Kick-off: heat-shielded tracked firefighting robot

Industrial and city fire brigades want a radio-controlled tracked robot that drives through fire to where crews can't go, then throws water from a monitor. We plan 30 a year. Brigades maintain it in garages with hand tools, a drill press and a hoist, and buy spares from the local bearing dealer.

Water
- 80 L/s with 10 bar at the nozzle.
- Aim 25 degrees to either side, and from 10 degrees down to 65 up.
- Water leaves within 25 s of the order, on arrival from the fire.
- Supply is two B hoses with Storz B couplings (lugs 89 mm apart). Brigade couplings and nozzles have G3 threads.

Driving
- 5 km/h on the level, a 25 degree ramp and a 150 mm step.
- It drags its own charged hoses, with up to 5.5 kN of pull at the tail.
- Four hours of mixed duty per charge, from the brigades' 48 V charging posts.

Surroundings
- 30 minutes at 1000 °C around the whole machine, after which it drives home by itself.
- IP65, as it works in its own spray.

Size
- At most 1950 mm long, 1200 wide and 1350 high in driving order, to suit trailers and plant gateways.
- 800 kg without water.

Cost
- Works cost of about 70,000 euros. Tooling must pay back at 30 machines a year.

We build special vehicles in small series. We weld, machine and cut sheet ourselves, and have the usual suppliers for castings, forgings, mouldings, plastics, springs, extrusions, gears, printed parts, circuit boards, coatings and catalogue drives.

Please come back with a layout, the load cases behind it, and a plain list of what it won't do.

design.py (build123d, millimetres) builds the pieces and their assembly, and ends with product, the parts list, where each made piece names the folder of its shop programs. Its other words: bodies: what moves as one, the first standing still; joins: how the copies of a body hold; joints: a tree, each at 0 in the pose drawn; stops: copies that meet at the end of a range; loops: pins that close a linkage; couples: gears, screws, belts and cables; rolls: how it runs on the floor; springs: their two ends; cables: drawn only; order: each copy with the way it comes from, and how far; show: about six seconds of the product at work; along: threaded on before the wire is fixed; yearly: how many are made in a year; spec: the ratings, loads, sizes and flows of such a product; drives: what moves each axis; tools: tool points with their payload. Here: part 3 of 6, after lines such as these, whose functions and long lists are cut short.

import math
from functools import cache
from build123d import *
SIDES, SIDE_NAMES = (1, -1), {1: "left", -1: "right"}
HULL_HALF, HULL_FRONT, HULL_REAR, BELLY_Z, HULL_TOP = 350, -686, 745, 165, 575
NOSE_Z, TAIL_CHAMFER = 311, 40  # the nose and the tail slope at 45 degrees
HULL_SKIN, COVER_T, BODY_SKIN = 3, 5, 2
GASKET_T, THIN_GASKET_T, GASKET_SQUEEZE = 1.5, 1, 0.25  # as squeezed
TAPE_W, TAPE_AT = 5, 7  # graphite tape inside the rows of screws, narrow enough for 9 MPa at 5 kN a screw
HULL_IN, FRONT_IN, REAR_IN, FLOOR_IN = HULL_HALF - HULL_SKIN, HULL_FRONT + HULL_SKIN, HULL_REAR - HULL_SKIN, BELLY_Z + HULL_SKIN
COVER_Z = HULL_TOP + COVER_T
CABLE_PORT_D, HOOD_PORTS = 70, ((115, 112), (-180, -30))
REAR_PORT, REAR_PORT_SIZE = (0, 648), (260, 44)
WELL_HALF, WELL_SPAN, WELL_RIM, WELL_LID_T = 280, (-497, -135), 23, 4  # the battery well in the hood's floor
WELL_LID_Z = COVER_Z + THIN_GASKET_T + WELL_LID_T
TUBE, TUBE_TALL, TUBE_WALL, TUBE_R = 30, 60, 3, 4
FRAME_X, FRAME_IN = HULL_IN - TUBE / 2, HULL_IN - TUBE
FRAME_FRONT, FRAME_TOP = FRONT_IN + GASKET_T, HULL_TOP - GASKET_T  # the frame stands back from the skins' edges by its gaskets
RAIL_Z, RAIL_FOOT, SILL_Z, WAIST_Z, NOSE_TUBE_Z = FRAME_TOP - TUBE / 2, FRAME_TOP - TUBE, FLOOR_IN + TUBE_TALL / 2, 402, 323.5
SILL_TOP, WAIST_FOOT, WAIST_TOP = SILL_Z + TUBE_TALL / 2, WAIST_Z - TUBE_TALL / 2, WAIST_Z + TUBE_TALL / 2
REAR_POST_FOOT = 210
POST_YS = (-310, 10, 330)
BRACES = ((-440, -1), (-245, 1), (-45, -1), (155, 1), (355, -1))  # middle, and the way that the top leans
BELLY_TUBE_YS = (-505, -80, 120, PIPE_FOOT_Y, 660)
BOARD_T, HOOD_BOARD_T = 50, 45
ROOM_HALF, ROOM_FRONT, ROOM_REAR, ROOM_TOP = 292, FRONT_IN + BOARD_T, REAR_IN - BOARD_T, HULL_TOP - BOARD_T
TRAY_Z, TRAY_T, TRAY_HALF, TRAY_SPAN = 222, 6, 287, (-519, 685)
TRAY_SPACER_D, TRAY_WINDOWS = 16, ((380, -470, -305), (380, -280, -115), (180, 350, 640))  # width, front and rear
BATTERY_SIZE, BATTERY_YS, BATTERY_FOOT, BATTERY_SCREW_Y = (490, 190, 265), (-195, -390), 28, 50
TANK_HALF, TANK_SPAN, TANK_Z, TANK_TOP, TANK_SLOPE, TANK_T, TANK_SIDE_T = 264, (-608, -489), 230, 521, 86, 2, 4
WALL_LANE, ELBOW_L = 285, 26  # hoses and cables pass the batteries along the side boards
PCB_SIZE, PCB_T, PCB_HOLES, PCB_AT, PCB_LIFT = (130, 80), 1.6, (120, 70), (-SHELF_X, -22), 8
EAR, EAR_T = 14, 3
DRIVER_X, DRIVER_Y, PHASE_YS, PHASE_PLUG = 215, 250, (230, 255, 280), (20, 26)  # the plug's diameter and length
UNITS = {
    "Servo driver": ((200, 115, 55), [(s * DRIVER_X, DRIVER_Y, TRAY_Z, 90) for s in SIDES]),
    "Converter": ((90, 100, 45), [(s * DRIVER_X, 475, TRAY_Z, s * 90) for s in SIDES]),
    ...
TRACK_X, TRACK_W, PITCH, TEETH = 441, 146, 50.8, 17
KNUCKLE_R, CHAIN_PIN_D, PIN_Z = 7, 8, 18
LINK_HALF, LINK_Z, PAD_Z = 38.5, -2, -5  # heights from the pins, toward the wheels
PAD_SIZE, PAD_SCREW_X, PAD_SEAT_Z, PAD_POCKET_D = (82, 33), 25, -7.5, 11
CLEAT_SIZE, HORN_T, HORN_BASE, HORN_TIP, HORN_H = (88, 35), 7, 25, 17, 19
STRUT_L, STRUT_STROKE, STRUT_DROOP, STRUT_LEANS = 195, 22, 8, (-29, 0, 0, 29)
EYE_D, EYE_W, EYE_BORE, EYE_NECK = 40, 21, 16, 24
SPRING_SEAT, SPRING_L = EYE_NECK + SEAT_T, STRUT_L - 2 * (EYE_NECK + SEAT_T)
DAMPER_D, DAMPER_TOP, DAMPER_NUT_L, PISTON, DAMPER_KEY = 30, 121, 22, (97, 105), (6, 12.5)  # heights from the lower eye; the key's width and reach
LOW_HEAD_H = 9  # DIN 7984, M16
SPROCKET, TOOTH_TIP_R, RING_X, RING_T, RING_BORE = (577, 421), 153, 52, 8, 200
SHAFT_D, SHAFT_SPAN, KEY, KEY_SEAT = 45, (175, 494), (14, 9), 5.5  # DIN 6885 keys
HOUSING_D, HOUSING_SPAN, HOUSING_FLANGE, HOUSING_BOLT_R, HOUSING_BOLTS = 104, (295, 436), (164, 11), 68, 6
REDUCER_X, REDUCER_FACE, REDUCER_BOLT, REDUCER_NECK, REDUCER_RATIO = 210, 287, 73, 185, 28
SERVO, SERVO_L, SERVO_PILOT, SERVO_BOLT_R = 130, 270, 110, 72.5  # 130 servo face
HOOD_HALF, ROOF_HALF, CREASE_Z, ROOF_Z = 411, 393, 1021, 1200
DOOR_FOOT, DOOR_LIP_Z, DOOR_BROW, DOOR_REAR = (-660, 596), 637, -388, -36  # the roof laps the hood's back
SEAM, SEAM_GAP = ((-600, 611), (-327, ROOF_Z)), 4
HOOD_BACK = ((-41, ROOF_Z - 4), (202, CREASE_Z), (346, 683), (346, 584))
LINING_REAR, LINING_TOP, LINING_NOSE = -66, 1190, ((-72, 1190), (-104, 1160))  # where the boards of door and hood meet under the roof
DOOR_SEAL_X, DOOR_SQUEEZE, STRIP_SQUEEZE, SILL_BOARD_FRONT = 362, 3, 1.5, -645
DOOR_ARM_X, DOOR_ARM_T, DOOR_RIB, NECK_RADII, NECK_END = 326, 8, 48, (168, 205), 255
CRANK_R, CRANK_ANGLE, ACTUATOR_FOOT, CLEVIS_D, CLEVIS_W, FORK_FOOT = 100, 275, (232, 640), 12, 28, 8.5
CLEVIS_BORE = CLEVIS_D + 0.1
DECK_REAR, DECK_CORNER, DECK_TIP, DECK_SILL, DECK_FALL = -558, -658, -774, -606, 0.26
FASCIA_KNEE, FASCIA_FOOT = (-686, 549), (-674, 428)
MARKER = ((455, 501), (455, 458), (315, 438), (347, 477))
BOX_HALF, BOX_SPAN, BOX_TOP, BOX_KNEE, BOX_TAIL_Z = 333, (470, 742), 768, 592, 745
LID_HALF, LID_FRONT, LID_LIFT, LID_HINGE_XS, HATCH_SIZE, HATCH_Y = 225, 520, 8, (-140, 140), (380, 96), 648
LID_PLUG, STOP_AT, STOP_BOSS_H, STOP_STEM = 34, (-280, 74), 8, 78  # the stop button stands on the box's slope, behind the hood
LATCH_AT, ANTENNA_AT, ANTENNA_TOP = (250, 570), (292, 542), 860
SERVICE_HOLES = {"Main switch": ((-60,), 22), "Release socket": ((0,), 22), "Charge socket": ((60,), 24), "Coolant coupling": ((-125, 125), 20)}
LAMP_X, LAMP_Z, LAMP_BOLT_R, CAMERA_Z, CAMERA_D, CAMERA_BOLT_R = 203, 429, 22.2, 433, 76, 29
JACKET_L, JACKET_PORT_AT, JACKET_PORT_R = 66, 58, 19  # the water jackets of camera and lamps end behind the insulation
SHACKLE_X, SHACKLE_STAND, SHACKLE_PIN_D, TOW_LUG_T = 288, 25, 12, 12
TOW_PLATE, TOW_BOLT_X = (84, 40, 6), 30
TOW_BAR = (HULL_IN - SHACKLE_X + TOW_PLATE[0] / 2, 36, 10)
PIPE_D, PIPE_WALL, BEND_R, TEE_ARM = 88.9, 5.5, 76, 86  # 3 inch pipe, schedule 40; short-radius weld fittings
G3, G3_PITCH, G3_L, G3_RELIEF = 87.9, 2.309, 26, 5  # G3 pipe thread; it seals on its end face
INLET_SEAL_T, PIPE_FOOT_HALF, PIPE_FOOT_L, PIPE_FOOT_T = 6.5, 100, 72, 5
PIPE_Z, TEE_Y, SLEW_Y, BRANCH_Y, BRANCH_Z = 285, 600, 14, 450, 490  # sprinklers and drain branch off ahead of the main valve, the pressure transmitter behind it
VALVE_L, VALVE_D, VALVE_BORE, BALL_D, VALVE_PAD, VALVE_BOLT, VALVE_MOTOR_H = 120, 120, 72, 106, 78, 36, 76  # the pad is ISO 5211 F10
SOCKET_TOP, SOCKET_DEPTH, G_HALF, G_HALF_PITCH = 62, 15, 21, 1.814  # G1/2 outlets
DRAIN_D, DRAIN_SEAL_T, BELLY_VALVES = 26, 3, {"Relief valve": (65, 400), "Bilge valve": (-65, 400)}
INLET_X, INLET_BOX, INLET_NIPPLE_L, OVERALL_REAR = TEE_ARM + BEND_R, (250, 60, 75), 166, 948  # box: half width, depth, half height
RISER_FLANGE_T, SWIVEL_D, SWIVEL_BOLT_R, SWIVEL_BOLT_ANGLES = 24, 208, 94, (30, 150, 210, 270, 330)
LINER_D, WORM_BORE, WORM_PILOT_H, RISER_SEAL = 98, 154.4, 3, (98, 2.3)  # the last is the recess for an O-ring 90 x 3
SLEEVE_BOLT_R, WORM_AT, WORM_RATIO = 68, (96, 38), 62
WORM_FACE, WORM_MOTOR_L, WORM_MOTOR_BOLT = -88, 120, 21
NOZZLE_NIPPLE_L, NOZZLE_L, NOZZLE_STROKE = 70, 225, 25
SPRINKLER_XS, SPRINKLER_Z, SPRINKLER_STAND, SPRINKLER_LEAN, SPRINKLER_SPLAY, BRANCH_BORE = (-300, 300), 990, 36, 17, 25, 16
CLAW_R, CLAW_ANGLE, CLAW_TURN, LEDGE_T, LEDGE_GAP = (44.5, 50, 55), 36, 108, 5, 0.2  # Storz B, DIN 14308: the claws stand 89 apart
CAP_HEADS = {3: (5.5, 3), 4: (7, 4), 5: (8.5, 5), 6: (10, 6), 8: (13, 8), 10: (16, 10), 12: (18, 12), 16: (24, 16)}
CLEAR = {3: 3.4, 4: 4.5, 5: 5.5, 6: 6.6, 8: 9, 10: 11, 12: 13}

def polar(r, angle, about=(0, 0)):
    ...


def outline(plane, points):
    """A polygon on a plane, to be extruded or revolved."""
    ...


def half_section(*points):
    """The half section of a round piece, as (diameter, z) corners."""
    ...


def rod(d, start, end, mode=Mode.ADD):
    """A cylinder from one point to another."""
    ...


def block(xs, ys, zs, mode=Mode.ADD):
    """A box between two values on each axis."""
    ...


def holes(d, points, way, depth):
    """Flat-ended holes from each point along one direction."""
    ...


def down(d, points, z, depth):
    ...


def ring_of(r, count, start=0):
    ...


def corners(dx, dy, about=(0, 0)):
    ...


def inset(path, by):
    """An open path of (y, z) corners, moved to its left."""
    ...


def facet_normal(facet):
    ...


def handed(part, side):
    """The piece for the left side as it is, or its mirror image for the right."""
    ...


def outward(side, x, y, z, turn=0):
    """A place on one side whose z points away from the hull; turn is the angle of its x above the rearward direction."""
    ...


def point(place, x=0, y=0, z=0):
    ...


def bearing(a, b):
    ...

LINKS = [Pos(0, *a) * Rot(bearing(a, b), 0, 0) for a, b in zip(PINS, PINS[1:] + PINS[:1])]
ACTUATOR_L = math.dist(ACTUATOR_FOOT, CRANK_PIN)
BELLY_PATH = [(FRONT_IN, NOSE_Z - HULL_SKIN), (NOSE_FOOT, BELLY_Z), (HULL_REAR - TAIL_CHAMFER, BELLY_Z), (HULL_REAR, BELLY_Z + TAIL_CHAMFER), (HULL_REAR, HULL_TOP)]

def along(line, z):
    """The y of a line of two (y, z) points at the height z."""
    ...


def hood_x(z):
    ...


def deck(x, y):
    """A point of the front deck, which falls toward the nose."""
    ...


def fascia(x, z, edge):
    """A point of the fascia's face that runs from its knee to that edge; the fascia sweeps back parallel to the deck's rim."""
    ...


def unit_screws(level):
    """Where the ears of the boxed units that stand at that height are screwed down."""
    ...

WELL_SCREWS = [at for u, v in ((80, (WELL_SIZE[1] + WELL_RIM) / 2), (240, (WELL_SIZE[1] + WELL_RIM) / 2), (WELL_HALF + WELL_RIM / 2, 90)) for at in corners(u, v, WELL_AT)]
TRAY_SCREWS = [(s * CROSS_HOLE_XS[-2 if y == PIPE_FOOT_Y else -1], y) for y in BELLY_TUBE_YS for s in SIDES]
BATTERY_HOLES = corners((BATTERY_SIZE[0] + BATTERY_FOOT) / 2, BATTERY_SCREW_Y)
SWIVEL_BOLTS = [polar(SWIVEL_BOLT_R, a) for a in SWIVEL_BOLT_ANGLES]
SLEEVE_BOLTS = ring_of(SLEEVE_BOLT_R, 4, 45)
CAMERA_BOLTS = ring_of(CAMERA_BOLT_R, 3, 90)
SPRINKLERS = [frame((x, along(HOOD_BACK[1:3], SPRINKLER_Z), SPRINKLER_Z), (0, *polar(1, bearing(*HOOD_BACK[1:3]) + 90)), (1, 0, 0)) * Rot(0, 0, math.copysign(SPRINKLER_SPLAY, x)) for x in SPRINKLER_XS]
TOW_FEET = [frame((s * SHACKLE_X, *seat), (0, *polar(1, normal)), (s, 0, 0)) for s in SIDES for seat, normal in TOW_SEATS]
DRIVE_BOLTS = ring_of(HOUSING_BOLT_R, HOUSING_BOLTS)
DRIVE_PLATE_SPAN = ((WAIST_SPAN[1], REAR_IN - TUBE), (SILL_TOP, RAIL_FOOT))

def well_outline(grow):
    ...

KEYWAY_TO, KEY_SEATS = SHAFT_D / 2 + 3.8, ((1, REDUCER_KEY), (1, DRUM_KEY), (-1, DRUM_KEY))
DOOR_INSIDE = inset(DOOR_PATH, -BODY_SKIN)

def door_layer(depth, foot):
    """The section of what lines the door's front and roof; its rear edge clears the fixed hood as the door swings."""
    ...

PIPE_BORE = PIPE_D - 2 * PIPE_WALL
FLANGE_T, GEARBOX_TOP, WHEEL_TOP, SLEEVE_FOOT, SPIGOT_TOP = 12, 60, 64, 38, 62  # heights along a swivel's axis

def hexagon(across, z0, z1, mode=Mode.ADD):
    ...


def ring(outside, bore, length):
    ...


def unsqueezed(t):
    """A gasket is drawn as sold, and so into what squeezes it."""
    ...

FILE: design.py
def frame_gasket(middle_span):
    """A ring of tape on the frame's tubes, whose middles lie at the hull's sides and at the ends of that span."""
    (start, end), less = middle_span, 2 * TAPE_AT
    with BuildPart() as p:
        with BuildSketch():
            with Locations((0, (start + end) / 2)):
                Rectangle(2 * FRAME_X - less, end - start - less)
                Rectangle(2 * FRAME_X - less - 2 * TAPE_W, end - start - less - 2 * TAPE_W, mode=Mode.SUBTRACT)
        extrude(amount=unsqueezed(GASKET_T))
    return p.part


@cache
def make_cover_gasket():
    return frame_gasket((FRAME_FRONT + TUBE / 2, REAR_IN - TUBE / 2))


@cache
def make_panel_gasket():
    return frame_gasket((NOSE_TUBE_Z, RAIL_Z))


@cache
def make_well_gasket():
    t = unsqueezed(THIN_GASKET_T)
    with BuildPart() as p:
        extrude(well_outline(WELL_RIM), t)
        extrude(well_outline(0), t, mode=Mode.SUBTRACT)
        down(CLEAR[5], WELL_SCREWS, t, t)
    return p.part


@cache
def make_housing_gasket():
    t = unsqueezed(THIN_GASKET_T)
    with BuildPart() as p:
        add(ring(HOUSING_FLANGE[0], HOUSING_D + 1, t))
        down(CLEAR[10], DRIVE_BOLTS, t, t)
    return p.part


@cache
def make_clevis_pin():
    """ISO 2341, 12 mm, grooved for a DIN 6799 clip."""
    groove = CLEVIS_W + 0.3
    with BuildPart() as p:
        revolve(half_section((0, -3), (18, -3), (18, 0), (CLEVIS_D, 0), (CLEVIS_D, groove), (10, groove), (10, groove + 1.25), (CLEVIS_D, groove + 1.25), (CLEVIS_D, groove + 3), (CLEVIS_D - 2, groove + 4), (0, groove + 4)), Axis.Z)
    return p.part


@cache
def make_clevis_clip():
    with BuildPart() as p:
        add(ring(20, 10, 1.2))
        block((0, 12), (-4.2, 4.2), (0, 1.2), Mode.SUBTRACT)
    return p.part


@cache
def make_standoff():
    with BuildPart() as p:
        hexagon(5.5, 0, PCB_LIFT)
        rod(3, (0, 0, -4), (0, 0, 0))
        down(3, [(0, 0)], PCB_LIFT, 6)
    return p.part


@cache
def make_strut_eye():
    """A rod end with an M16 shank, cut to 22; its ball is drawn as a sleeve."""
    with BuildPart() as p:
        rod(EYE_D, (-EYE_W / 2 + 2, 0, 0), (EYE_W / 2 - 2, 0, 0))
        chamfer(p.edges().filter_by(GeomType.CIRCLE), 1.5)
        block((-EYE_W / 2 + 2, EYE_W / 2 - 2), (-13, 13), (10, EYE_NECK))
        rod(16, (0, 0, EYE_NECK), (0, 0, EYE_NECK + 22))
        holes(23.05, [(-EYE_W, 0, 0)], (1, 0, 0), 2 * EYE_W)
    return p.part


@cache
def make_strut_ball():
    """The rod end's inner ring, which the M16 screw clamps."""
    lip = 1.95
    with BuildPart() as p:
        revolve(half_section((EYE_BORE + 0.04, 0), (26, 0), (26, lip), (23, lip), (23, EYE_W - lip), (26, EYE_W - lip), (26, EYE_W), (EYE_BORE + 0.04, EYE_W)), Axis.Z)
    return p.part


def damper_key(z0, z1):
    block((EYE_BORE / 2 + 1, DAMPER_KEY[1]), (-DAMPER_KEY[0] / 2, DAMPER_KEY[0] / 2), (z0, z1))


@cache
def make_damper_body():
    """Oil damper with a buffer at each end of its stroke; its foot is the nut of the lower eye."""
    floor, gland = PISTON[0] - STRUT_STROKE - 4, PISTON[1] + STRUT_DROOP
    with BuildPart() as p:
        revolve(half_section((0, SPRING_SEAT + 20), (EYE_BORE, SPRING_SEAT + 20), (EYE_BORE, SPRING_SEAT), (DAMPER_D - 1, SPRING_SEAT), (DAMPER_D, SPRING_SEAT + 0.5), (DAMPER_D, DAMPER_TOP - 1), (DAMPER_D - 2, DAMPER_TOP),
                             (12.1, DAMPER_TOP), (12.1, gland), (DAMPER_D - 4, gland), (DAMPER_D - 4, floor), (0, floor)), Axis.Z)
        damper_key(SPRING_SEAT - 4, SPRING_SEAT)
    return p.part


@cache
def make_damper_rod():
    """Piston, rod, and the nut of the upper eye."""
    top, piston = STRUT_L - SPRING_SEAT, DAMPER_D - 4.1
    with BuildPart() as p:
        revolve(half_section((0, PISTON[0]), (piston, PISTON[0]), (piston, PISTON[1]), (12, PISTON[1]), (12, top - DAMPER_NUT_L), (DAMPER_D - 2, top - DAMPER_NUT_L), (DAMPER_D - 2, top - 0.5), (DAMPER_D - 3, top),
                             (EYE_BORE, top), (EYE_BORE, top - 18), (0, top - 18)), Axis.Z)
        damper_key(top, top + 4)
    return p.part


@cache
def make_upper_eye_screw():
    """DIN 7984, M16 x 40: the track's horns pass its low head."""
    head = CAP_HEADS[16][0]
    with BuildPart() as p:
        revolve(half_section((0, -40), (16, -40), (16, 0), (head, 0), (head, LOW_HEAD_H - 1), (head - 2, LOW_HEAD_H), (0, LOW_HEAD_H)), Axis.Z)
        hexagon(12, 3, LOW_HEAD_H, Mode.SUBTRACT)
    return p.part


@cache
def make_grease_nipple():
    """DIN 71412 A, M6."""
    with BuildPart() as p:
        revolve(half_section((0, -5), (6, -5), (6, 3), (4.5, 4), (4.5, 6), (6.5, 8), (3.5, 11), (0, 11)), Axis.Z)
        hexagon(7, 0, 3)
    return p.part


@cache
def make_shackle():
    """A bow shackle that hangs from its origin, with the pin's axis along x."""
    with BuildPart() as p:
        with BuildLine() as bow:
            Spline((-14, 0, -8), (-16, 0, -20), (-26, 0, -38), (-19, 0, -59), (0, 0, -66), (19, 0, -59), (26, 0, -38), (16, 0, -20), (14, 0, -8), tangents=((0, 0, -1), (0, 0, 1)))
        with BuildSketch(Plane((-14, 0, -8))):
            Circle(4.8)
        sweep(path=bow.line)
        for s in SIDES:
            rod(23, (s * 8, 0, 0), (s * 20, 0, 0))
        holes(SHACKLE_PIN_D, [(-25, 0, 0)], (1, 0, 0), 50)
    return p.part


@cache
def make_shackle_pin():
    with BuildPart() as p:
        rod(SHACKLE_PIN_D, (-21, 0, 0), (20, 0, 0))
        rod(20, (20, 0, 0), (24, 0, 0))
        block((24, 36), (-3, 3), (-8, 8))
    return p.part


@cache
def make_track_chain():
    """Hinged stainless chain of 2 inch pitch: the wheels run on its links, which have a slot for the horn, two M5 holes, and a window for the sprocket at each side."""
    with BuildPart() as link:
        block((-LINK_HALF, LINK_HALF), (KNUCKLE_R + 1, PITCH - KNUCKLE_R - 1), (LINK_Z, KNUCKLE_R))
        block((-HORN_T / 2 - 0.5, HORN_T / 2 + 0.5), ((PITCH - HORN_BASE) / 2 - 0.5, (PITCH + HORN_BASE) / 2 + 0.5), (LINK_Z, KNUCKLE_R), Mode.SUBTRACT)
        for s in SIDES:
            block((s * LINK_HALF, s * 44), (KNUCKLE_R + 1, PITCH - KNUCKLE_R - 1), (LINK_Z, LINK_Z + 4))
        for y, root, spans in ((0, KNUCKLE_R + 1, ((-62, -39), (-13, 13), (39, 62))), (PITCH, PITCH - KNUCKLE_R - 1, ((-38.5, -13.5), (13.5, 38.5)))):
            for a, b in spans:
                rod(2 * KNUCKLE_R, (a, y, 0), (b, y, 0))
                block((max(a, -44), min(b, 44)), (y, root), (LINK_Z, LINK_Z + 4))
        for s in SIDES:
            rod(2 * KNUCKLE_R, (s * 62.5, PITCH, 0), (s * 67, PITCH, 0))
            bar = [(s * x, y) for x, y in ((58, 0), (62, 0), (62, 12), (66.5, 36), (66.5, PITCH), (62.5, PITCH), (62.5, 36), (58, 12))]
            extrude(outline(Plane.XY, bar), 4.5, both=True)
        holes(CHAIN_PIN_D + 0.2, [(-TRACK_W / 2, y, 0) for y in (0, PITCH)], (1, 0, 0), TRACK_W)
        down(5, [(s * PAD_SCREW_X, PITCH / 2) for s in SIDES], KNUCKLE_R, KNUCKLE_R - LINK_Z)
    with BuildPart() as pin:
        rod(CHAIN_PIN_D, (-TRACK_W / 2, 0, 0), (TRACK_W / 2, 0, 0))
        for s in SIDES:
            rod(13, (s * 67.2, 0, 0), (s * TRACK_W / 2, 0, 0))
    return Compound([at * piece.part.solid() for at in LINKS for piece in (link, pin)])


@cache
def make_elbow():
    """ASME B16.9, 3 inch, short radius: it starts at the origin along z and turns toward x."""
    with BuildPart() as p:
        with BuildSketch():
            Circle(PIPE_D / 2)
            Circle(PIPE_BORE / 2, mode=Mode.SUBTRACT)
        revolve(axis=Axis((BEND_R, 0, 0), (0, 1, 0)), revolution_arc=90)
    return p.part


@cache
def make_tee():
    """ASME B16.9, 3 inch."""
    with BuildPart() as p:
        for d, mode in ((PIPE_D, Mode.ADD), (PIPE_BORE, Mode.SUBTRACT)):
            rod(d, (-TEE_ARM, 0, 0), (TEE_ARM, 0, 0), mode)
            rod(d - 0.2, (0, 0, 0), (0, -TEE_ARM, 0), mode)
    return p.part


@cache
def make_branch_socket():
    """A weld-on outlet, G1/2, that saddles a pipe along z."""
    with BuildPart() as p:
        rod(32, (0, 38, 0), (0, SOCKET_TOP, 0))
        rod(PIPE_D + 0.1, (0, 0, -20), (0, 0, 20), Mode.SUBTRACT)
        holes(BRANCH_BORE, [(0, SOCKET_TOP, 0)], (0, -1, 0), 40)
        holes(G_HALF, [(0, SOCKET_TOP, 0)], (0, -1, 0), SOCKET_DEPTH)
    return p.part


def socket_stub():
    rod(G_HALF, (0, SOCKET_TOP - 12, 0), (0, SOCKET_TOP, 0))


@cache
def make_drain_valve():
    """Screws up through the belly into the lowest pipe. Pressure shuts it, as drawn; under 0.3 bar it empties the waterway onto the floor."""
    flange = PIPE_Z - BELLY_Z + DRAIN_SEAL_T
    with BuildPart() as p:
        socket_stub()
        rod(DRAIN_D, (0, SOCKET_TOP, 0), (0, flange, 0))
        rod(DRAIN_D + 20, (0, flange, 0), (0, flange + 3, 0))
        holes(12, [(0, SOCKET_TOP - 12, 0)], (0, 1, 0), 30)
        extrude(outline(Plane.XZ.offset(-flange - 3), ring_of(8, 6)), 30, dir=(0, -1, 0), mode=Mode.SUBTRACT)
    return p.part


@cache
def make_pressure_transmitter():
    with BuildPart() as p:
        socket_stub()
        extrude(outline(Plane.XZ.offset(-SOCKET_TOP), ring_of(15.6, 6)), 10, dir=(0, 1, 0))
        rod(22, (0, SOCKET_TOP, 0), (0, SOCKET_TOP + 44, 0))
        rod(14, (0, SOCKET_TOP, 0), (0, SOCKET_TOP + 56, 0))
    return p.part


VALVE_BOLTS = corners(VALVE_BOLT, VALVE_BOLT)


@cache
def make_valve_body():
    """The origin is the ball's middle; the water runs along y."""
    half, pad = VALVE_L / 2, 2 * VALVE_BOLT + 20
    with BuildPart() as p:
        wall = [(VALVE_BORE, half - 18), (PIPE_BORE, half), (PIPE_D, half), (PIPE_D, half - 12), (VALVE_D, half - 20)]
        revolve(outline(Plane.XY, [(d / 2, y) for d, y in wall] + [(d / 2, -y) for d, y in wall[::-1]]), Axis.Y)
        rod(40, (0, 0, VALVE_BORE / 2 + 4), (0, 0, VALVE_PAD))
        block((-pad / 2, pad / 2), (-pad / 2, pad / 2), (VALVE_PAD - 12, VALVE_PAD))
        Sphere(BALL_D / 2 + 0.04, mode=Mode.SUBTRACT)
        down(22.04, [(0, 0)], VALVE_PAD, VALVE_PAD)
        down(8, VALVE_BOLTS, VALVE_PAD, 12)
    return p.part


@cache
def make_valve_ball():
    """Shut: its bore lies across the pipe. The stem ends in a square of 14."""
    with BuildPart() as p:
        Sphere(BALL_D / 2)
        rod(22, (0, 0, 0), (0, 0, VALVE_PAD))
        block((-7, 7), (-7, 7), (VALVE_PAD, VALVE_PAD + 16))
        rod(VALVE_BORE, (-BALL_D, 0, 0), (BALL_D, 0, 0), Mode.SUBTRACT)
    return p.part


@cache
def make_valve_motor_case():
    pad, top = 2 * VALVE_BOLT + 20, VALVE_PAD + VALVE_MOTOR_H
    with BuildPart() as p:
        block((-pad / 2, pad / 2), (-pad / 2, pad / 2), (VALVE_PAD, VALVE_PAD + 6))
        with BuildSketch(Plane.XY.offset(VALVE_PAD)):
            with Locations((0, 25)):
                RectangleRounded(54, 130, 10)
        extrude(amount=VALVE_MOTOR_H)
        rod(14, (0, 0, top), (0, 0, top + 8))
        down(36.1, [(0, 0)], VALVE_PAD + 50, 50)
        down(CLEAR[8], VALVE_BOLTS, VALVE_PAD + 6, 6)
    return p.part


@cache
def make_valve_motor_output():
    with BuildPart() as p:
        rod(36, (0, 0, VALVE_PAD + 0.5), (0, 0, VALVE_PAD + 49.9))
        block((-7.02, 7.02), (-7.02, 7.02), (VALVE_PAD, VALVE_PAD + 18), Mode.SUBTRACT)
    return p.part


VALVE_OUTLETS, VALVE_COIL = (SOCKET_TOP + 14, SOCKET_TOP + 32), SOCKET_TOP + 24


@cache
def make_sprinkler_valve():
    """Shut, as it is without current."""
    with BuildPart() as p:
        socket_stub()
        block((-18, 18), (SOCKET_TOP, SOCKET_TOP + 48), (-18, 18))
        rod(34, (0, VALVE_COIL, -18), (0, VALVE_COIL, -62))
        for y in VALVE_OUTLETS:
            rod(14, (18, y, 0), (38, y, 0))
        holes(12, [(0, SOCKET_TOP - 12, 0)], (0, 1, 0), 52)
        holes(9, [(38, y, 0) for y in VALVE_OUTLETS], (-1, 0, 0), 28)
    return p.part


@cache
def make_sprinkler():
    """Its elbow throws a cone of 120 degrees forward over the roof, 50 degrees up and a little outward, which falls on door, nose, flanks and tracks."""
    knee, way = Vector(0, 0, SPRINKLER_STAND), Vector(0, *polar(1, 180 + SPRINKLER_LEAN))
    with BuildPart() as p:
        rod(16, (0, 0, -24), knee)
        hexagon(24, 0, 8)
        with Locations(knee):
            Sphere(11)
        rod(15, knee, knee + way * 22)
        holes(7, [(0, 0, -24)], (0, 0, 1), SPRINKLER_STAND + 27)
        holes(5, [knee], way, 22)
    return p.part


COUPLING_AT, COUPLING_SEAT, NOZZLE_SEAT = HULL_REAR + INLET_BOX[1] + INLET_SEAL_T, 32, 28  # the seats: depth to the gasket's face
COUPLING_L, CLAW_ROOM = 85, 2 * LEDGE_T + 3
CAP_L = OVERALL_REAR - COUPLING_AT - COUPLING_L

def sector(radii, zs, middle, angle, mode=Mode.ADD):
    """Part of a ring about z."""
    plane = Plane((0, 0, 0), (*polar(1, middle - angle / 2), 0), (*polar(1, middle - angle / 2 - 90), 0))
    revolve(outline(plane, [(radii[0], zs[0]), (radii[1], zs[0]), (radii[1], zs[1]), (radii[0], zs[1])]), Axis.Z, angle, mode=mode)


@cache
def storz_head():
    """Half of a Storz B joint, with its face at z = 0: two claws pass the gaps in the other half's ledge, and turn in behind it."""
    (neck, stem, hook), lip = CLAW_R, LEDGE_T + LEDGE_GAP
    with BuildPart() as p:
        revolve(half_section((66, -25), (126, -25), (126, -LEDGE_GAP), (2 * stem + 1, -LEDGE_GAP), (2 * stem + 1, -LEDGE_T), (2 * hook + 1, -LEDGE_T), (2 * hook + 1, -CLAW_ROOM),
                             (2 * neck - 1, -CLAW_ROOM), (2 * neck - 1, -LEDGE_GAP), (82, -LEDGE_GAP), (82, -3), (66, -3)), Axis.Z)
        for at in (0, 180):
            sector((stem, hook + 0.5), (-LEDGE_T, 0), at + CLAW_ANGLE, CLAW_ANGLE + 4, Mode.SUBTRACT)
            sector((neck, stem), (-CLAW_ROOM, lip + LEDGE_T), at, CLAW_ANGLE)
            sector((neck, hook), (lip - LEDGE_GAP + 0.02, lip + LEDGE_T), at, CLAW_ANGLE)
    return p.part


@cache
def make_hose_coupling():
    """Storz B, with G3 inside and a non-return flap; the hose or the cap locks on with 108 degrees of turn."""
    with BuildPart() as p:
        revolve(half_section((PIPE_D + 0.5, 0), (122, 0), (122, 24), (106, 28), (106, COUPLING_L - 25), (66, COUPLING_L - 25), (76, COUPLING_SEAT), (G3, COUPLING_SEAT), (G3, 4), (PIPE_D + 0.5, 4)), Axis.Z)
        with Locations((0, 0, COUPLING_L)):
            add(storz_head())
    return p.part


@cache
def make_inlet_cap():
    with BuildPart() as p:
        add(storz_head())
        revolve(half_section((0, 14 - CAP_L), (134, 14 - CAP_L), (146, 22 - CAP_L), (146, -2), (125, -2), (125, -24), (81, -24), (81, -LEDGE_GAP), (0, -LEDGE_GAP)), Axis.Z)
        rod(84, (0, 0, -24), (0, 0, -LEDGE_GAP))
        block((-50, 50), (-6, 6), (-CAP_L, 14 - CAP_L))
    return p.part


# ======================================================================== Bought drives
SERVO_BOLTS = ring_of(SERVO_BOLT_R, 4, 45)
# Place, diameter and length of the plugs: three phases, encoder and brake, and the brake's second feed
SERVO_PLUGS = [*[(SPROCKET[0] - REDUCER_NECK - y, *PHASE_PLUG) for y in PHASE_YS], (SERVO_L - 22, 20, 14), (200, 14, 14)]


def reducer_frame(side):
    """z points outward from the robot's middle, as for the shaft, and x forward to the motor."""
    return outward(side, 0, *SPROCKET, 180)


@cache
def make_reducer_housing():
    x, half = REDUCER_X, SERVO / 2
    with BuildPart() as p:
        rod(150, (0, 0, x - half), (0, 0, x + half))
        with BuildSketch(Plane.XY.offset(x + half)):
            RectangleRounded(2 * REDUCER_BOLT + 28, 2 * REDUCER_BOLT + 28, 14)
        extrude(amount=REDUCER_FACE - x - half)
        rod(67.9, (0, 0, REDUCER_FACE), (0, 0, REDUCER_FACE + 4))
        rod(116, (0, 0, x), (REDUCER_NECK - 20, 0, x))
        block((REDUCER_NECK - 20, REDUCER_NECK), (-half, half), (x - half, x + half))
        rod(134, (0, 0, x + 12), (0, 0, x + 50), Mode.SUBTRACT)
        rod(60.2, (0, 0, x - half), (0, 0, REDUCER_FACE + 4), Mode.SUBTRACT)
        rod(44.2, (31, 0, x), (REDUCER_NECK, 0, x), Mode.SUBTRACT)
        rod(80.4, (95, 0, x), (140, 0, x), Mode.SUBTRACT)
        rod(SERVO_PILOT + 0.1, (REDUCER_NECK - 5, 0, x), (REDUCER_NECK, 0, x), Mode.SUBTRACT)
        holes(8, [(REDUCER_NECK, u, x + v) for u, v in SERVO_BOLTS], (-1, 0, 0), 20)
        down(CLEAR[10], corners(REDUCER_BOLT, REDUCER_BOLT), REDUCER_FACE, REDUCER_FACE - x - half)
    return p.part


@cache
def make_reducer_output():
    """The hollow shaft with its crown wheel."""
    x, start = REDUCER_X, SHAFT_SPAN[0] - 1
    with BuildPart() as p:
        revolve(half_section((SHAFT_D, start), (60, start), (60, x + 30), (84, x + 30), (90, x + 15), (130, x + 22.4), (130, x + 49.8), (60, x + 49.8), (60, REDUCER_FACE + 2), (SHAFT_D, REDUCER_FACE + 2)), Axis.Z)
        block((0, KEYWAY_TO), (-KEY[0] / 2, KEY[0] / 2), (start, REDUCER_FACE + 2), Mode.SUBTRACT)
    return p.part


@cache
def make_reducer_input():
    """The clamping hub, planet stage and bevel pinion, along z from the sprocket's axis."""
    with BuildPart() as p:
        revolve(half_section((0, 45), (28, 45), (43, 65), (43, 72), (44, 72), (44, 95.2), (80, 95.2), (80, 139.8), (44, 139.8), (44, REDUCER_NECK - 8), (24, REDUCER_NECK - 8), (24, REDUCER_NECK - 56), (0, REDUCER_NECK - 56)), Axis.Z)
        block((0, 15.3), (-4, 4), (REDUCER_NECK - 56, REDUCER_NECK - 8), Mode.SUBTRACT)
    return p.part


@cache
def make_servo_stator():
    """Case with winding, brake, encoder cover and plugs; z = 0 is the mounting face and the case lies at +z."""
    half = SERVO / 2
    with BuildPart() as p:
        with BuildSketch():
            RectangleRounded(SERVO, SERVO, 8)
        extrude(amount=14)
        with BuildSketch(Plane.XY.offset(14)) as body:
            Rectangle(SERVO, SERVO)
            chamfer(body.vertices(), 40)
        extrude(amount=SERVO_L - 54)
        rod(96, (0, 0, SERVO_L - 40), (0, 0, SERVO_L))
        rod(SERVO_PILOT, (0, 0, -4), (0, 0, 0))
        for z, d, stand in SERVO_PLUGS:
            rod(d, (-half + 20, 0, z), (-half - stand, 0, z))
        rod(30.1, (0, 0, -4), (0, 0, SERVO_L - 6), Mode.SUBTRACT)
        for d, z0, z1 in ((68, 29.8, 170.2), (92, 196, 204), (52, SERVO_L - 28, SERVO_L - 20)):
            rod(d, (0, 0, z0), (0, 0, z1), Mode.SUBTRACT)
        down(CLEAR[8], SERVO_BOLTS, 14, 14)
    return p.part


@cache
def make_servo_rotor():
    """Keyed shaft, magnets, brake disc and encoder disc."""
    with BuildPart() as p:
        rod(24, (0, 0, -52), (0, 0, -4))
        block((0, 15), (-4, 4), (-50, -12))
        for d, z0, z1 in ((30, -4, SERVO_L - 10), (66, 30, 170), (90, 197, 203), (50, SERVO_L - 25, SERVO_L - 23)):
            rod(d, (0, 0, z0), (0, 0, z1))
    return p.part


def worm_rod(d, x0, x1, mode=Mode.ADD):
    rod(d, (x0, *WORM_AT), (x1, *WORM_AT), mode)


WORM_MOTOR_BOLTS = corners(WORM_MOTOR_BOLT, WORM_MOTOR_BOLT, WORM_AT)


def worm_flange(x, hole):
    with BuildSketch(Plane.YZ.offset(x)) as flange:
        with Locations(WORM_AT):
            RectangleRounded(56, 56, 6)
        with Locations(*WORM_MOTOR_BOLTS):
            Circle(hole / 2, mode=Mode.SUBTRACT)
    return flange.sketch


@cache
def make_worm_housing():
    with BuildPart() as p:
        rod(SWIVEL_D, (0, 0, FLANGE_T), (0, 0, GEARBOX_TOP))
        worm_rod(46, WORM_FACE, 62)
        extrude(worm_flange(WORM_FACE, 4), 8)
        rod(WORM_BORE, (0, 0, FLANGE_T), (0, 0, GEARBOX_TOP), Mode.SUBTRACT)
        rod(163, (0, 0, 25.9), (0, 0, 50.1), Mode.SUBTRACT)
        worm_rod(31, -30.1, 30.1, Mode.SUBTRACT)
        worm_rod(18.1, WORM_FACE, 54, Mode.SUBTRACT)
        down(CLEAR[8], SWIVEL_BOLTS, GEARBOX_TOP, GEARBOX_TOP)
    return p.part


@cache
def make_worm_wheel():
    """The wheel is also the turning ring of the ball race."""
    with BuildPart() as p:
        revolve(half_section((106, 16), (154, 16), (154, 26), (162, 26), (162, 50), (154, 50), (154, WHEEL_TOP), (106, WHEEL_TOP)), Axis.Z)
        down(8, SLEEVE_BOLTS, WHEEL_TOP, 22)
    return p.part


@cache
def make_worm():
    with BuildPart() as p:
        worm_rod(18, WORM_FACE + 2, 52)
        worm_rod(22, -30, 30)
        for x in range(-26, 30, 8):
            worm_rod(29.6, x, x + 4)
        worm_rod(10, WORM_FACE, WORM_FACE + 26, Mode.SUBTRACT)
        block((WORM_FACE + 2, WORM_FACE + 26), (WORM_AT[0] + 4, WORM_AT[0] + 5.5), (WORM_AT[1] - 4, WORM_AT[1] + 4))
    return p.part


@cache
def make_worm_motor_case():
    with BuildPart() as p:
        extrude(worm_flange(WORM_FACE - 5, CLEAR[4]), 5)
        for d, start, end in ((46, 5, 36), (50, 36, WORM_MOTOR_L - 16), (38, WORM_MOTOR_L - 16, WORM_MOTOR_L)):  # gear head, motor, encoder
            worm_rod(d, WORM_FACE - end, WORM_FACE - start)
        worm_rod(10.1, WORM_FACE - WORM_MOTOR_L + 8, WORM_FACE, Mode.SUBTRACT)
        worm_rod(33, WORM_FACE - 96.1, WORM_FACE - 43.9, Mode.SUBTRACT)
    return p.part


@cache
def make_worm_motor_rotor():
    with BuildPart() as p:
        worm_rod(10, WORM_FACE - WORM_MOTOR_L + 10, WORM_FACE + 24)
        worm_rod(32, WORM_FACE - 96, WORM_FACE - 44)
        block((WORM_FACE + 1, WORM_FACE + 24), (WORM_AT[0] + 4, WORM_AT[0] + 6), (WORM_AT[1] - 4, WORM_AT[1] + 4), Mode.SUBTRACT)
    return p.part


SLEEVE_AT, NOZZLE_RAM = (112, NOZZLE_L), 72  # the sleeve's ends, and the ram's distance from the jet


@cache
def make_nozzle_body():
    """An 80 L/s fog nozzle, G3 inside, with its baffle and the case of its ram."""
    with BuildPart() as p:
        revolve(half_section((G3, 0), (108, 0), (108, 30), (96, 40), (96, 100), (104, 100), (104, 150), (112, 150), (112, 160), (104, 160), (104, NOZZLE_L - 20), (84, NOZZLE_L - 20), (65, NOZZLE_L - 50), (76, NOZZLE_SEAT), (G3, NOZZLE_SEAT)), Axis.Z)
        block((-37, 37), (-2, 2), (90, 130))
        rod(12, (0, 0, 90), (0, 0, NOZZLE_L - 16))
        rod(58, (0, 0, NOZZLE_L - 16), (0, 0, NOZZLE_L - 10))
        block((44, NOZZLE_RAM + 20), (-19, 19), (4, 86))
        holes(10.1, [(NOZZLE_RAM, 0, 86)], (0, 0, -1), 76)
    return p.part


@cache
def make_nozzle_sleeve():
    start, end = SLEEVE_AT
    with BuildPart() as p:
        revolve(half_section((104.2, start), (122, start), (122, end - 66), (136, end - 58), (136, end), (120, end), (104.2, end - 18), (104.2, 160 + NOZZLE_STROKE), (112.4, 160 + NOZZLE_STROKE), (112.4, 150), (104.2, 150)), Axis.Z)
        with PolarLocations(69, 12, 15):
            with Locations((0, 0, end - 28)):
                Box(6, 16, 46)
        block((58, NOZZLE_RAM + 10), (-9, 9), (start, start + 14))
        rod(10, (NOZZLE_RAM, 0, 40), (NOZZLE_RAM, 0, start))
    return p.part


ACTUATOR_TUBE = ACTUATOR_L - 70


@cache
def make_actuator_case():
    """z runs from the foot pin to the crank pin; the motor lies along the tube."""
    with BuildPart() as p:
        rod(26, (-7, 0, 0), (7, 0, 0))
        block((-7, 7), (-13, 13), (0, 30))
        block((-19, 19), (-20, 66), (30, 72))
        rod(38, (0, 0, 72), (0, 0, ACTUATOR_TUBE))
        rod(38, (0, 44, 72), (0, 44, 170))
        down(22.1, [(0, 0)], ACTUATOR_TUBE, ACTUATOR_TUBE - 80)
        holes(CLEVIS_BORE, [(-7, 0, 0)], (1, 0, 0), 14)
    return p.part


@cache
def make_actuator_rod():
    with BuildPart() as p:
        rod(22, (0, 0, 84), (0, 0, ACTUATOR_L - 60))
        block((-CLEVIS_W / 2, CLEVIS_W / 2), (-13, 13), (ACTUATOR_L - 60, ACTUATOR_L))
        rod(26, (-CLEVIS_W / 2, 0, ACTUATOR_L), (CLEVIS_W / 2, 0, ACTUATOR_L))
        block((-DOOR_ARM_T / 2 - 0.25, DOOR_ARM_T / 2 + 0.25), (-15, 15), (ACTUATOR_L - 50, ACTUATOR_L + 15), Mode.SUBTRACT)
        holes(CLEVIS_BORE, [(-CLEVIS_W / 2, 0, ACTUATOR_L)], (1, 0, 0), CLEVIS_W)
    return p.part


# ======================================================================== Bought electrics and fittings
@cache
def boxed_unit(name):
    """A case on a base with four ears, with its plugs, fins or fan."""
    l, w, h = UNITS[name][0]
    with BuildPart() as p:
        block((-l / 2 - EAR, l / 2 + EAR), (-w / 2, w / 2), (0, EAR_T))
        down(CLEAR[4], corners((l + EAR) / 2, w / 2 - 8), EAR_T, EAR_T)
        if name == "Coolant pump":
            block((-l / 2 + 10, l / 2 - 10), (-w / 2 + 8, w / 2 - 8), (EAR_T, 20))
            rod(w - 6, (-l / 2, 0, h - w / 2), (l / 2, 0, h - w / 2))
        else:
            with BuildSketch(Plane.XY.offset(EAR_T)):
                RectangleRounded(l, w, 4)
            extrude(amount=h - EAR_T)
        if name == "Fan coil":
            holes(l - 14, [(0, -w / 2, h / 2)], (0, 1, 0), 22)
            rod(40, (0, -w / 2 + 2, h / 2), (0, -w / 2 + 22, h / 2))
            for x in range(-48, 49, 12):
                block((x - 4, x + 4), (-w / 2 + 22, w / 2), (14, h - 14), Mode.SUBTRACT)
        elif name.endswith("driver") or name == "Converter":
            for y in range(-40, 41, 10):
                block((-l / 2, l / 2), (y - 3, y + 3), (h - 10, h), Mode.SUBTRACT)
        for at, way in PLUGS[name]:
            rod(18 if name in ("Servo driver", "Power unit") else 14, Vector(at) - Vector(way) * 14, at)
        for y in PHASE_YS if name == "Servo driver" else ():  # right-angle plugs that swivel, one for each phase
            rod(PHASE_PLUG[0], (y - DRIVER_Y, 0, h - 10), (y - DRIVER_Y, 0, h + PHASE_PLUG[1]))
    return p.part


def plugs(name, face, offsets, z):
    """Keyed plugs that stand 10 out of one side of a unit, or z out of its top: their ends and directions."""
    l, w, h = UNITS[name][0]
    spots = {"+x": lambda u: ((l / 2 + 10, u, z), (1, 0, 0)), "-x": lambda u: ((-l / 2 - 10, u, z), (-1, 0, 0)), "+y": lambda u: ((u, w / 2 + 10, z), (0, 1, 0)),
             "-y": lambda u: ((u, -w / 2 - 10, z), (0, -1, 0)), "+z": lambda u: ((u, 0, h + z), (0, 0, 1))}
    return [spots[face](u) for u in offsets]


PLUGS = {
    "Servo driver": plugs("Servo driver", "-x", (-30, 0, 30), 24) + plugs("Servo driver", "+z", (-90,), 4),
    "Converter": plugs("Converter", "+z", (-25, 0), 6) + plugs("Converter", "+y", (35,), 20),
    "Motor driver": plugs("Motor driver", "+z", (-36, -18, 0, 18, 36), 6) + plugs("Motor driver", "-y", (-30,), 20) + plugs("Motor driver", "+x", (0, -25), 20),
    "Power unit": plugs("Power unit", "-y", (-50,), 18) + plugs("Power unit", "-y", (-28,), 34) + plugs("Power unit", "-y", (0, 28, 50), 55)
                  + plugs("Power unit", "+y", (-50, -25, 0, 25, 50), 24) + plugs("Power unit", "-y", (-50,), 55) + plugs("Power unit", "+y", (-50,), 58),
    "Controller": plugs("Controller", "-y", (-50, -30, -10, 10, 30, 50), 40) + plugs("Controller", "+y", (-50, -25, 0, 25, 50), 24),
    "Radio": plugs("Radio", "+z", (-36, 0, 36), 10),
    "Coolant pump": plugs("Coolant pump", "-x", (0,), 34) + plugs("Coolant pump", "+z", (0, -45), 6),
    "Fan coil": plugs("Fan coil", "+z", (-45, 0, 45), 10),
    "Gas sensor": plugs("Gas sensor", "+y", (0,), 22),
}
BATTERY_POLE_X, BATTERY_POLE_Z = BATTERY_SIZE[0] / 2 + 21, 215


@cache
def make_battery():
    """One of two modules, with two handles, its fuse under a cap, and a keyed plug at each end: plus at +x, minus at -x."""
    l, w, h = BATTERY_SIZE
    with BuildPart() as p:
        with BuildSketch():
            RectangleRounded(l, w, 8)
        extrude(amount=h)
        fillet(p.edges().group_by(Axis.Z)[-1], 4)
        block((-l / 2 - BATTERY_FOOT, l / 2 + BATTERY_FOOT), (-70, 70), (0, 5))
        down(CLEAR[6], BATTERY_HOLES, 5, 5)
        block((-BATTERY_POLE_X - 10, BATTERY_POLE_X + 10), (-11, 11), (BATTERY_POLE_Z, BATTERY_POLE_Z + 30))
        for s in SIDES:
            block((s * 170, s * 190), (-65, 65), (h, h + 32))
            block((s * 170, s * 190), (-55, 55), (h, h + 24), Mode.SUBTRACT)
        rod(44, (100, 0, h), (100, 0, h + 12))
    return p.part


def jacket_ports():
    """Two hose barbs across the rear of a water jacket, and the cable's gland above them."""
    rod(12, (-JACKET_PORT_R, 0, -JACKET_PORT_AT), (JACKET_PORT_R, 0, -JACKET_PORT_AT))
    rod(10, (0, 0, -JACKET_PORT_AT), (0, JACKET_PORT_R - 1, -JACKET_PORT_AT))


@cache
def make_front_camera():
    """z = 0 is the face against the gasket; the coolant runs through its jacket."""
    with BuildPart() as p:
        revolve(half_section((0, -1), (22, -1), (22, 0), (70, 0), (70, -12), (48, -12), (48, 16 - JACKET_L), (26, 16 - JACKET_L), (26, -JACKET_L), (0, -JACKET_L)), Axis.Z)
        jacket_ports()
        down(4, CAMERA_BOLTS, 0, 12)
    return p.part


@cache
def make_camera_gasket():
    t = unsqueezed(GASKET_T)
    with BuildPart() as p:
        add(ring(70, 46, t))
        down(CLEAR[4], CAMERA_BOLTS, t, t)
    return p.part


@cache
def make_lamp():
    with BuildPart() as p:
        revolve(half_section((0, 24), (24, 24), (24, 0), (38, 0), (38, 16 - JACKET_L), (26, 16 - JACKET_L), (26, -JACKET_L), (0, -JACKET_L)), Axis.Z)
        jacket_ports()
    return p.part


@cache
def make_imager():
    """A visible and a thermal camera in one case."""
    with BuildPart() as p:
        block((-45, 45), (-43, 43), (0, EAR_T))
        block((-31, 31), (-50, 43), (EAR_T, 84))
        for z, d in ((24, 30), (60, 36)):
            rod(d, (0, -50, z), (0, -64, z))
            holes(d - 8, [(0, -64, z)], (0, 1, 0), 3)
        rod(14, (0, 43, 50), (0, 53, 50))
        down(CLEAR[4], corners(38, 36), EAR_T, EAR_T)
    return p.part


@cache
def make_tank_probe():
    with BuildPart() as p:
        block((-12, 12), (-8, 0), (-6, 6))
    return p.part


@cache
def make_tank_elbow():
    """M12 x 1.5, with a swivelling barb for a hose of 8 x 12, which an ear clamp holds."""
    stand = WALL_LANE - TANK_HALF
    with BuildPart() as p:
        rod(12, (0, 0, -8), (0, 0, stand + 6))
        hexagon(17, 0, 6)
        rod(9.6, (0, 0, stand), (ELBOW_L, 0, stand))
        holes(7, [(0, 0, -8)], (0, 0, 1), stand + 11)
        holes(7, [(ELBOW_L, 0, stand)], (-1, 0, 0), ELBOW_L)
    return p.part


@cache
def belly_valve(name):
    """A bulkhead valve that opens only outward; z = 0 is the outside of the belly."""
    barb = [(9.6, 24), (9.6, 44), (0, 44)] if name == "Relief valve" else [(0, 24)]
    with BuildPart() as p:
        revolve(half_section((10, -4), (28, -4), (28, 0), (16, 0), (16, 24), *barb, (0, 8), (10, 8)), Axis.Z)
    return p.part


@cache
def make_antenna():
    with BuildPart() as p:
        revolve(half_section((0, -16), (12, -16), (12, 0), (42, 0), (42, 5), (22, 6), (22, 21), (5, 22), (5, ANTENNA_TOP - BOX_TOP), (0, ANTENNA_TOP - BOX_TOP)), Axis.Z)
    return p.part


@cache
def panel_fitting(name):
    """A switch, socket or coupling that screws into the service panel."""
    d = SERVICE_HOLES[name][1]
    head = {"Main switch": [(d + 12, 8), (24, 8), (24, 22), (0, 22)], "Release socket": [(d + 12, 8), (24, 8), (24, 18), (16, 18), (16, 10), (0, 10)],
            "Charge socket": [(d + 12, 8), (30, 8), (30, 24), (22, 24), (22, 10), (0, 10)], "Coolant coupling": [(d + 12, 8), (16, 8), (16, 28), (9, 28), (9, 10), (0, 10)]}[name]
    with BuildPart() as p:
        revolve(half_section((0, -30), (d - 4, -30), (d - 4, -8), (d, -8), (d, 0), (d + 12, 0), *head), Axis.Z)
        if name == "Main switch":
            block((-18, 18), (-4, 4), (22, 36))
    return p.part


@cache
def make_stop_button():
    """The mushroom stands in the fire, and its long ceramic stem works the contacts deep in the insulation."""
    with BuildPart() as p:
        revolve(half_section((0, -STOP_STEM), (19, -STOP_STEM), (19, 22 - STOP_STEM), (12, 22 - STOP_STEM), (12, -10), (22, -10), (22, 0), (32, 0), (32, 6), (16, 6), (16, 16), (44, 16), (44, 22), (30, 28), (0, 28)), Axis.Z)
    return p.part


@cache
def hinge_leaf(on_lid):
    """One leaf of a cranked butt hinge; the origin is on its pin."""
    way, seat = (1, -2) if on_lid else (-1, -2 - LID_LIFT)
    with BuildPart() as p:
        block((-28, 28), (way * 7, way * 28), (seat, seat + 2))
        for a, b in ((-10, 10),) if on_lid else ((-28, -10.2), (10.2, 28)):
            rod(10, (a, 0, 0), (b, 0, 0))
            block((a, b), (0, way * 7), (seat, 0))
        if on_lid:
            holes(4.1, [(-10, 0, 0)], (1, 0, 0), 20)
        else:
            rod(4, (-28, 0, 0), (28, 0, 0))
        down(CLEAR[4], [(s * 18, way * 20) for s in SIDES], seat + 2, 2)
    return p.part


@cache
def make_latch_post():
    with BuildPart() as p:
        revolve(half_section((0, -7), (5, -7), (5, 0), (18, 0), (18, LID_LIFT), (8, LID_LIFT), (8, LID_LIFT + 8.1), (14, LID_LIFT + 8.1), (14, LID_LIFT + 11), (0, LID_LIFT + 11)), Axis.Z)
    return p.part


@cache
def make_latch_lever():
    """Turns over the lid's edge."""
    with BuildPart() as p:
        with BuildSketch(Plane.XY.offset(LID_LIFT + 0.05)):
            with Locations((-10, 0)):
                SlotOverall(56, 20)
            Circle(4.05, mode=Mode.SUBTRACT)
        extrude(amount=8)
        block((-34, -12), (-3, 3), (LID_LIFT + 8, LID_LIFT + 20))
    return p.part


MARKER_PLANE = Plane(fascia(*MARKER[0], FASCIA_FOOT), z_dir=facet_normal([Vector(fascia(x, z, FASCIA_FOOT)) for x, z in MARKER]))


@cache
def make_left_marker():
    """Amber glass with a rebated rim, bonded behind the fascia's window."""
    window = [tuple(MARKER_PLANE.to_local_coords(Vector(fascia(x, z, FASCIA_FOOT))))[:2] for x, z in MARKER]
    with BuildPart() as p:
        for grow, z0, z1 in ((6, BODY_SKIN, BODY_SKIN + 4), (-0.6, 0, BODY_SKIN)):
            with BuildSketch(Plane.XY.offset(z0)):
                Polygon(*window, align=None)
                offset(amount=grow, kind=Kind.ARC)
            extrude(amount=z1 - z0)
    return p.part


@cache
def make_right_marker():
    return handed(make_left_marker(), -1)


# ======================================================================== Insulation: microporous board in stainless foil, bought cut to size
@cache
def make_floor_board():
    top = TRAY_Z - TRAY_T - 5
    with BuildPart() as p:
        block((1 - ROOM_HALF, ROOM_HALF - 1), (BELLY_TUBE_YS[0] + TUBE / 2 + 1, ROOM_REAR - 1), (FLOOR_IN, top))
        for y in BELLY_TUBE_YS[1:]:
            block((-ROOM_HALF, ROOM_HALF), (y - TUBE / 2 - 1, y + TUBE / 2 + 1), (FLOOR_IN, FLOOR_IN + TUBE + 1), Mode.SUBTRACT)
        for d, spots in ((TRAY_SPACER_D + 2, TRAY_SCREWS), (40, [(0, BRANCH_Y), *BELLY_VALVES.values()])):
            down(d, spots, top, BOARD_T)
    return p.part


NOSE_IN = inset(BELLY_PATH, HULL_SKIN)[:2]


@cache
def make_nose_board():
    inner, rear, top = inset(BELLY_PATH, HULL_SKIN + BOARD_T)[:2], TRAY_SPAN[0] - 3, NOSE_Z - 2
    front = FRAME_FRONT + TUBE + 1
    section = [(front, top), (front, top - (front - along(NOSE_IN, top))), (along(NOSE_IN, FLOOR_IN + 2), FLOOR_IN + 2), (rear, FLOOR_IN + 2), (rear, top - (rear - along(inner, top))), (along(inner, top), top)]
    with BuildPart() as p:
        extrude(outline(Plane.YZ, section), ROOM_HALF - 1, both=True)
        for at in TOW_FEET[::2]:
            with Locations(at):
                Box(TOW_PLATE[0] + 6, TOW_BAR[1] + 24, 2 * (HULL_SKIN + TOW_BAR[2] + 3), mode=Mode.SUBTRACT)
    return p.part


@cache
def make_front_board():
    with BuildPart() as p:
        block((1 - FRAME_IN, FRAME_IN - 1), (FRONT_IN, ROOM_FRONT), (NOSE_Z + TUBE + 1, RAIL_FOOT - 1))
        for d, spots in ((72, [(0, CAMERA_Z)]), (42, [(s * LAMP_X, LAMP_Z) for s in SIDES])):
            holes(d, [(x, FRONT_IN, z) for x, z in spots], (0, 1, 0), BOARD_T)
    return p.part


@cache
def make_rear_board():
    with BuildPart() as p:
        block((1 - FRAME_IN, FRAME_IN - 1), (ROOM_REAR, REAR_IN), (REAR_POST_FOOT, RAIL_FOOT - 1))
        holes(PIPE_D + 3, [(s * INLET_X, ROOM_REAR, PIPE_Z) for s in SIDES], (0, 1, 0), BOARD_T)
    return p.part


@cache
def make_left_side_board():
    """One layer inside the frame, with pads that fill its bays up to the skin."""
    foot, front, rear, plate_y = FLOOR_IN + TUBE + 1, ROOM_FRONT + 1, ROOM_REAR - 1, DRIVE_PLATE_SPAN[0][0]
    edge = [(front, HULL_TOP), (front, NOSE_Z - 30), (along(NOSE_IN, foot) + 24, foot), (rear, foot), (rear, HULL_TOP)]
    with BuildPart() as p:
        extrude(outline(Plane.YZ.offset(ROOM_HALF), edge), FRAME_IN - ROOM_HALF - 0.5, dir=(1, 0, 0))
        stops = [front - TUBE / 2, *POST_YS, plate_y + TUBE / 2]
        for a, b in zip(stops, stops[1:]):
            block((FRAME_IN - 1, HULL_IN), (a + TUBE / 2 + 4, b - TUBE / 2 - 4), (WAIST_TOP + 4, RAIL_FOOT - 4))
        z0, z1, clear = SILL_TOP + 4, WAIST_FOOT - 4, 26
        flanks = [[(y + lean * (z - (z0 + z1) / 2), z) for z in (z0, z1)] for y, lean in BRACES]
        for (a, b), (c, d) in zip(flanks, flanks[1:]):
            extrude(outline(Plane.YZ.offset(FRAME_IN - 1), [(a[0] + clear, z0), (c[0] - clear, z0), (d[0] - clear, z1), (b[0] + clear, z1)]), TUBE + 1, dir=(1, 0, 0))
        for d, spots in ((HOUSING_D + 2, [SPROCKET]), (26, corners(REDUCER_BOLT, REDUCER_BOLT, SPROCKET))):
            holes(d, [(ROOM_HALF, *spot) for spot in spots], (1, 0, 0), BOARD_T)
    return p.part


@cache
def make_right_side_board():
    return handed(make_left_side_board(), -1)


@cache
def make_top_board():
    with BuildPart() as p:
        with BuildSketch(Plane.XY.offset(ROOM_TOP)):
            with Locations((0, (ROOM_FRONT + ROOM_REAR) / 2)):
                Rectangle(2 * ROOM_HALF - 2, ROOM_REAR - ROOM_FRONT - 2)
            with Locations(REAR_PORT):
                SlotOverall(*(v + 2 for v in REAR_PORT_SIZE), mode=Mode.SUBTRACT)
            add(well_outline(0), mode=Mode.SUBTRACT)
        extrude(amount=BOARD_T)
        for d, spots, depth in ((SWIVEL_D + 4, [(0, SLEW_Y)], BOARD_T), (CABLE_PORT_D + 2, HOOD_PORTS, BOARD_T), (10, unit_screws(COVER_Z), 6)):
            down(d, spots, HULL_TOP, depth)
    return p.part


@cache
def make_well_board():
    top = WELL_LID_Z - WELL_LID_T
    with BuildPart() as p:
        extrude(well_outline(-1.5).moved(Pos(0, 0, ROOM_TOP)), top - ROOM_TOP)
        down(10, unit_screws(WELL_LID_Z), top, 6)
    return p.part


HOOD_BACK_IN = [*LINING_NOSE, *inset(HOOD_BACK, -BODY_SKIN - HOOD_BOARD_T)]


@cache
def make_hood_back_board():
    skin = inset(HOOD_BACK, -BODY_SKIN)
    skin = [skin[0], *[polar(4, bearing(c, n), c) for c, pair in zip(skin[1:3], zip(skin, skin[2:])) for n in pair], skin[3]]
    with BuildPart() as p:
        extrude(outline(Plane.YZ, [*skin, *HOOD_BACK_IN[::-1], (skin[0][0] - 3, LINING_TOP)]), ROOF_HALF - 3, both=True)
        for at in SPRINKLERS:
            rod(36, point(at), point(at, z=-BOARD_T), Mode.SUBTRACT)
    return p.part


@cache
def make_left_hood_board():
    foot, top, back = COVER_Z + 5, LINING_TOP, inset(HOOD_BACK_IN, -1)
    edge = [(SEAM[0][0], foot), SEAM[0], (along(SEAM, top), top), (along(back[:2], top), top), *back[1:]]
    skin = inset([(hood_x(z), z) for z in (foot, CREASE_Z, top)], BODY_SKIN + 0.02)
    with BuildPart() as p:
        extrude(outline(Plane.YZ, edge), HOOD_HALF, dir=(1, 0, 0))
        extrude(outline(Plane.XZ, skin + [(x - HOOD_BOARD_T, z) for x, z in skin[::-1]]), 700, both=True, mode=Mode.INTERSECT)
        x, (y, z) = skin[0][0] - HOOD_BOARD_T, SEAM[0]
        seam = Vector(0, *SEAM[1]) - Vector(0, y, z)
        bevel = outline(Plane.XY.offset(z), [(x - 1, y - 1), (x + 20, y - 1), (x - 1, y + 36)])  # lets the jet pass at full slew
        extrude(bevel, seam.length / 2, dir=seam, both=True, mode=Mode.SUBTRACT)
    return p.part


@cache
def make_right_hood_board():
    return handed(make_left_hood_board(), -1)


@cache
def make_door_board():
    with BuildPart() as p:
        extrude(outline(Plane.YZ, door_layer(HOOD_BOARD_T, DOOR_LIP_Z + 2)), DOOR_ARM_X - DOOR_ARM_T / 2 - 4, both=True)
    return p.part


DOOR_STRIP = (DOOR_ARM_X + DOOR_ARM_T / 2 + 4, DOOR_SEAL_X - 0.5)


@cache
def make_door_strip():
    inner, foot, top = inset(DOOR_INSIDE, -HOOD_BOARD_T), DOOR_LIP_Z + 2, ROOF_Z - 8
    with BuildPart() as p:
        extrude(outline(Plane.YZ, [(along(line[1:3], z), z) for line, z in ((DOOR_INSIDE, foot), (DOOR_INSIDE, top), (inner, top), (inner, foot))]), (DOOR_STRIP[1] - DOOR_STRIP[0]) / 2, both=True)
    return p.part


@cache
def make_left_door_seal():
    """Lines the door's return and the edge of its roof, and presses on the front and the top of the hood's side board."""
    foot, under, roof = DOOR_LIP_Z + 2, LINING_TOP - DOOR_SQUEEZE, DOOR_INSIDE[2][1]
    seam = [(along(SEAM, z) + DOOR_SQUEEZE, z) for z in (under, foot)]
    eave = [(LINING_REAR, roof), (LINING_REAR - 14, under), seam[0]]
    skin = inset([(hood_x(z), z) for z in (foot, CREASE_Z, roof)], BODY_SKIN + 0.02)
    with BuildPart() as p:
        extrude(outline(Plane.YZ.offset(DOOR_SEAL_X), [*door_layer(HOOD_BOARD_T, foot)[:3], *eave, seam[1]]), HOOD_HALF, dir=(1, 0, 0))
        extrude(outline(Plane.YZ.offset(DOOR_STRIP[0]), [*eave, (seam[0][0], roof)]), DOOR_SEAL_X - DOOR_STRIP[0], dir=(1, 0, 0))
        extrude(outline(Plane.XZ, [(0, foot), *skin, (skin[-1][0], ROOF_Z), (0, ROOF_Z)]), 700, both=True, mode=Mode.INTERSECT)
    return p.part


@cache
def make_right_door_seal():
    return handed(make_left_door_seal(), -1)


@cache
def make_sill_seal():
    """Fills the door's lip, and presses on the deck and the feet of the hood's side boards."""
    top, lip = DOOR_LIP_Z + 2, DOOR_INSIDE[0][0]
    on_deck = [(y, deck(0, y)[2] - STRIP_SQUEEZE) for y in (lip, DECK_SILL)]
    section = [*on_deck, (SEAM[0][0] + DOOR_SQUEEZE, on_deck[1][1]), *[(along(SEAM, z) + DOOR_SQUEEZE, z) for z in (SEAM[0][1], top)], (along(DOOR_INSIDE[1:3], top), top), (lip, DOOR_LIP_Z - 3)]
    with BuildPart() as p:
        extrude(outline(Plane.YZ, section), HOOD_HALF - BODY_SKIN - 0.3, both=True)
    return p.part
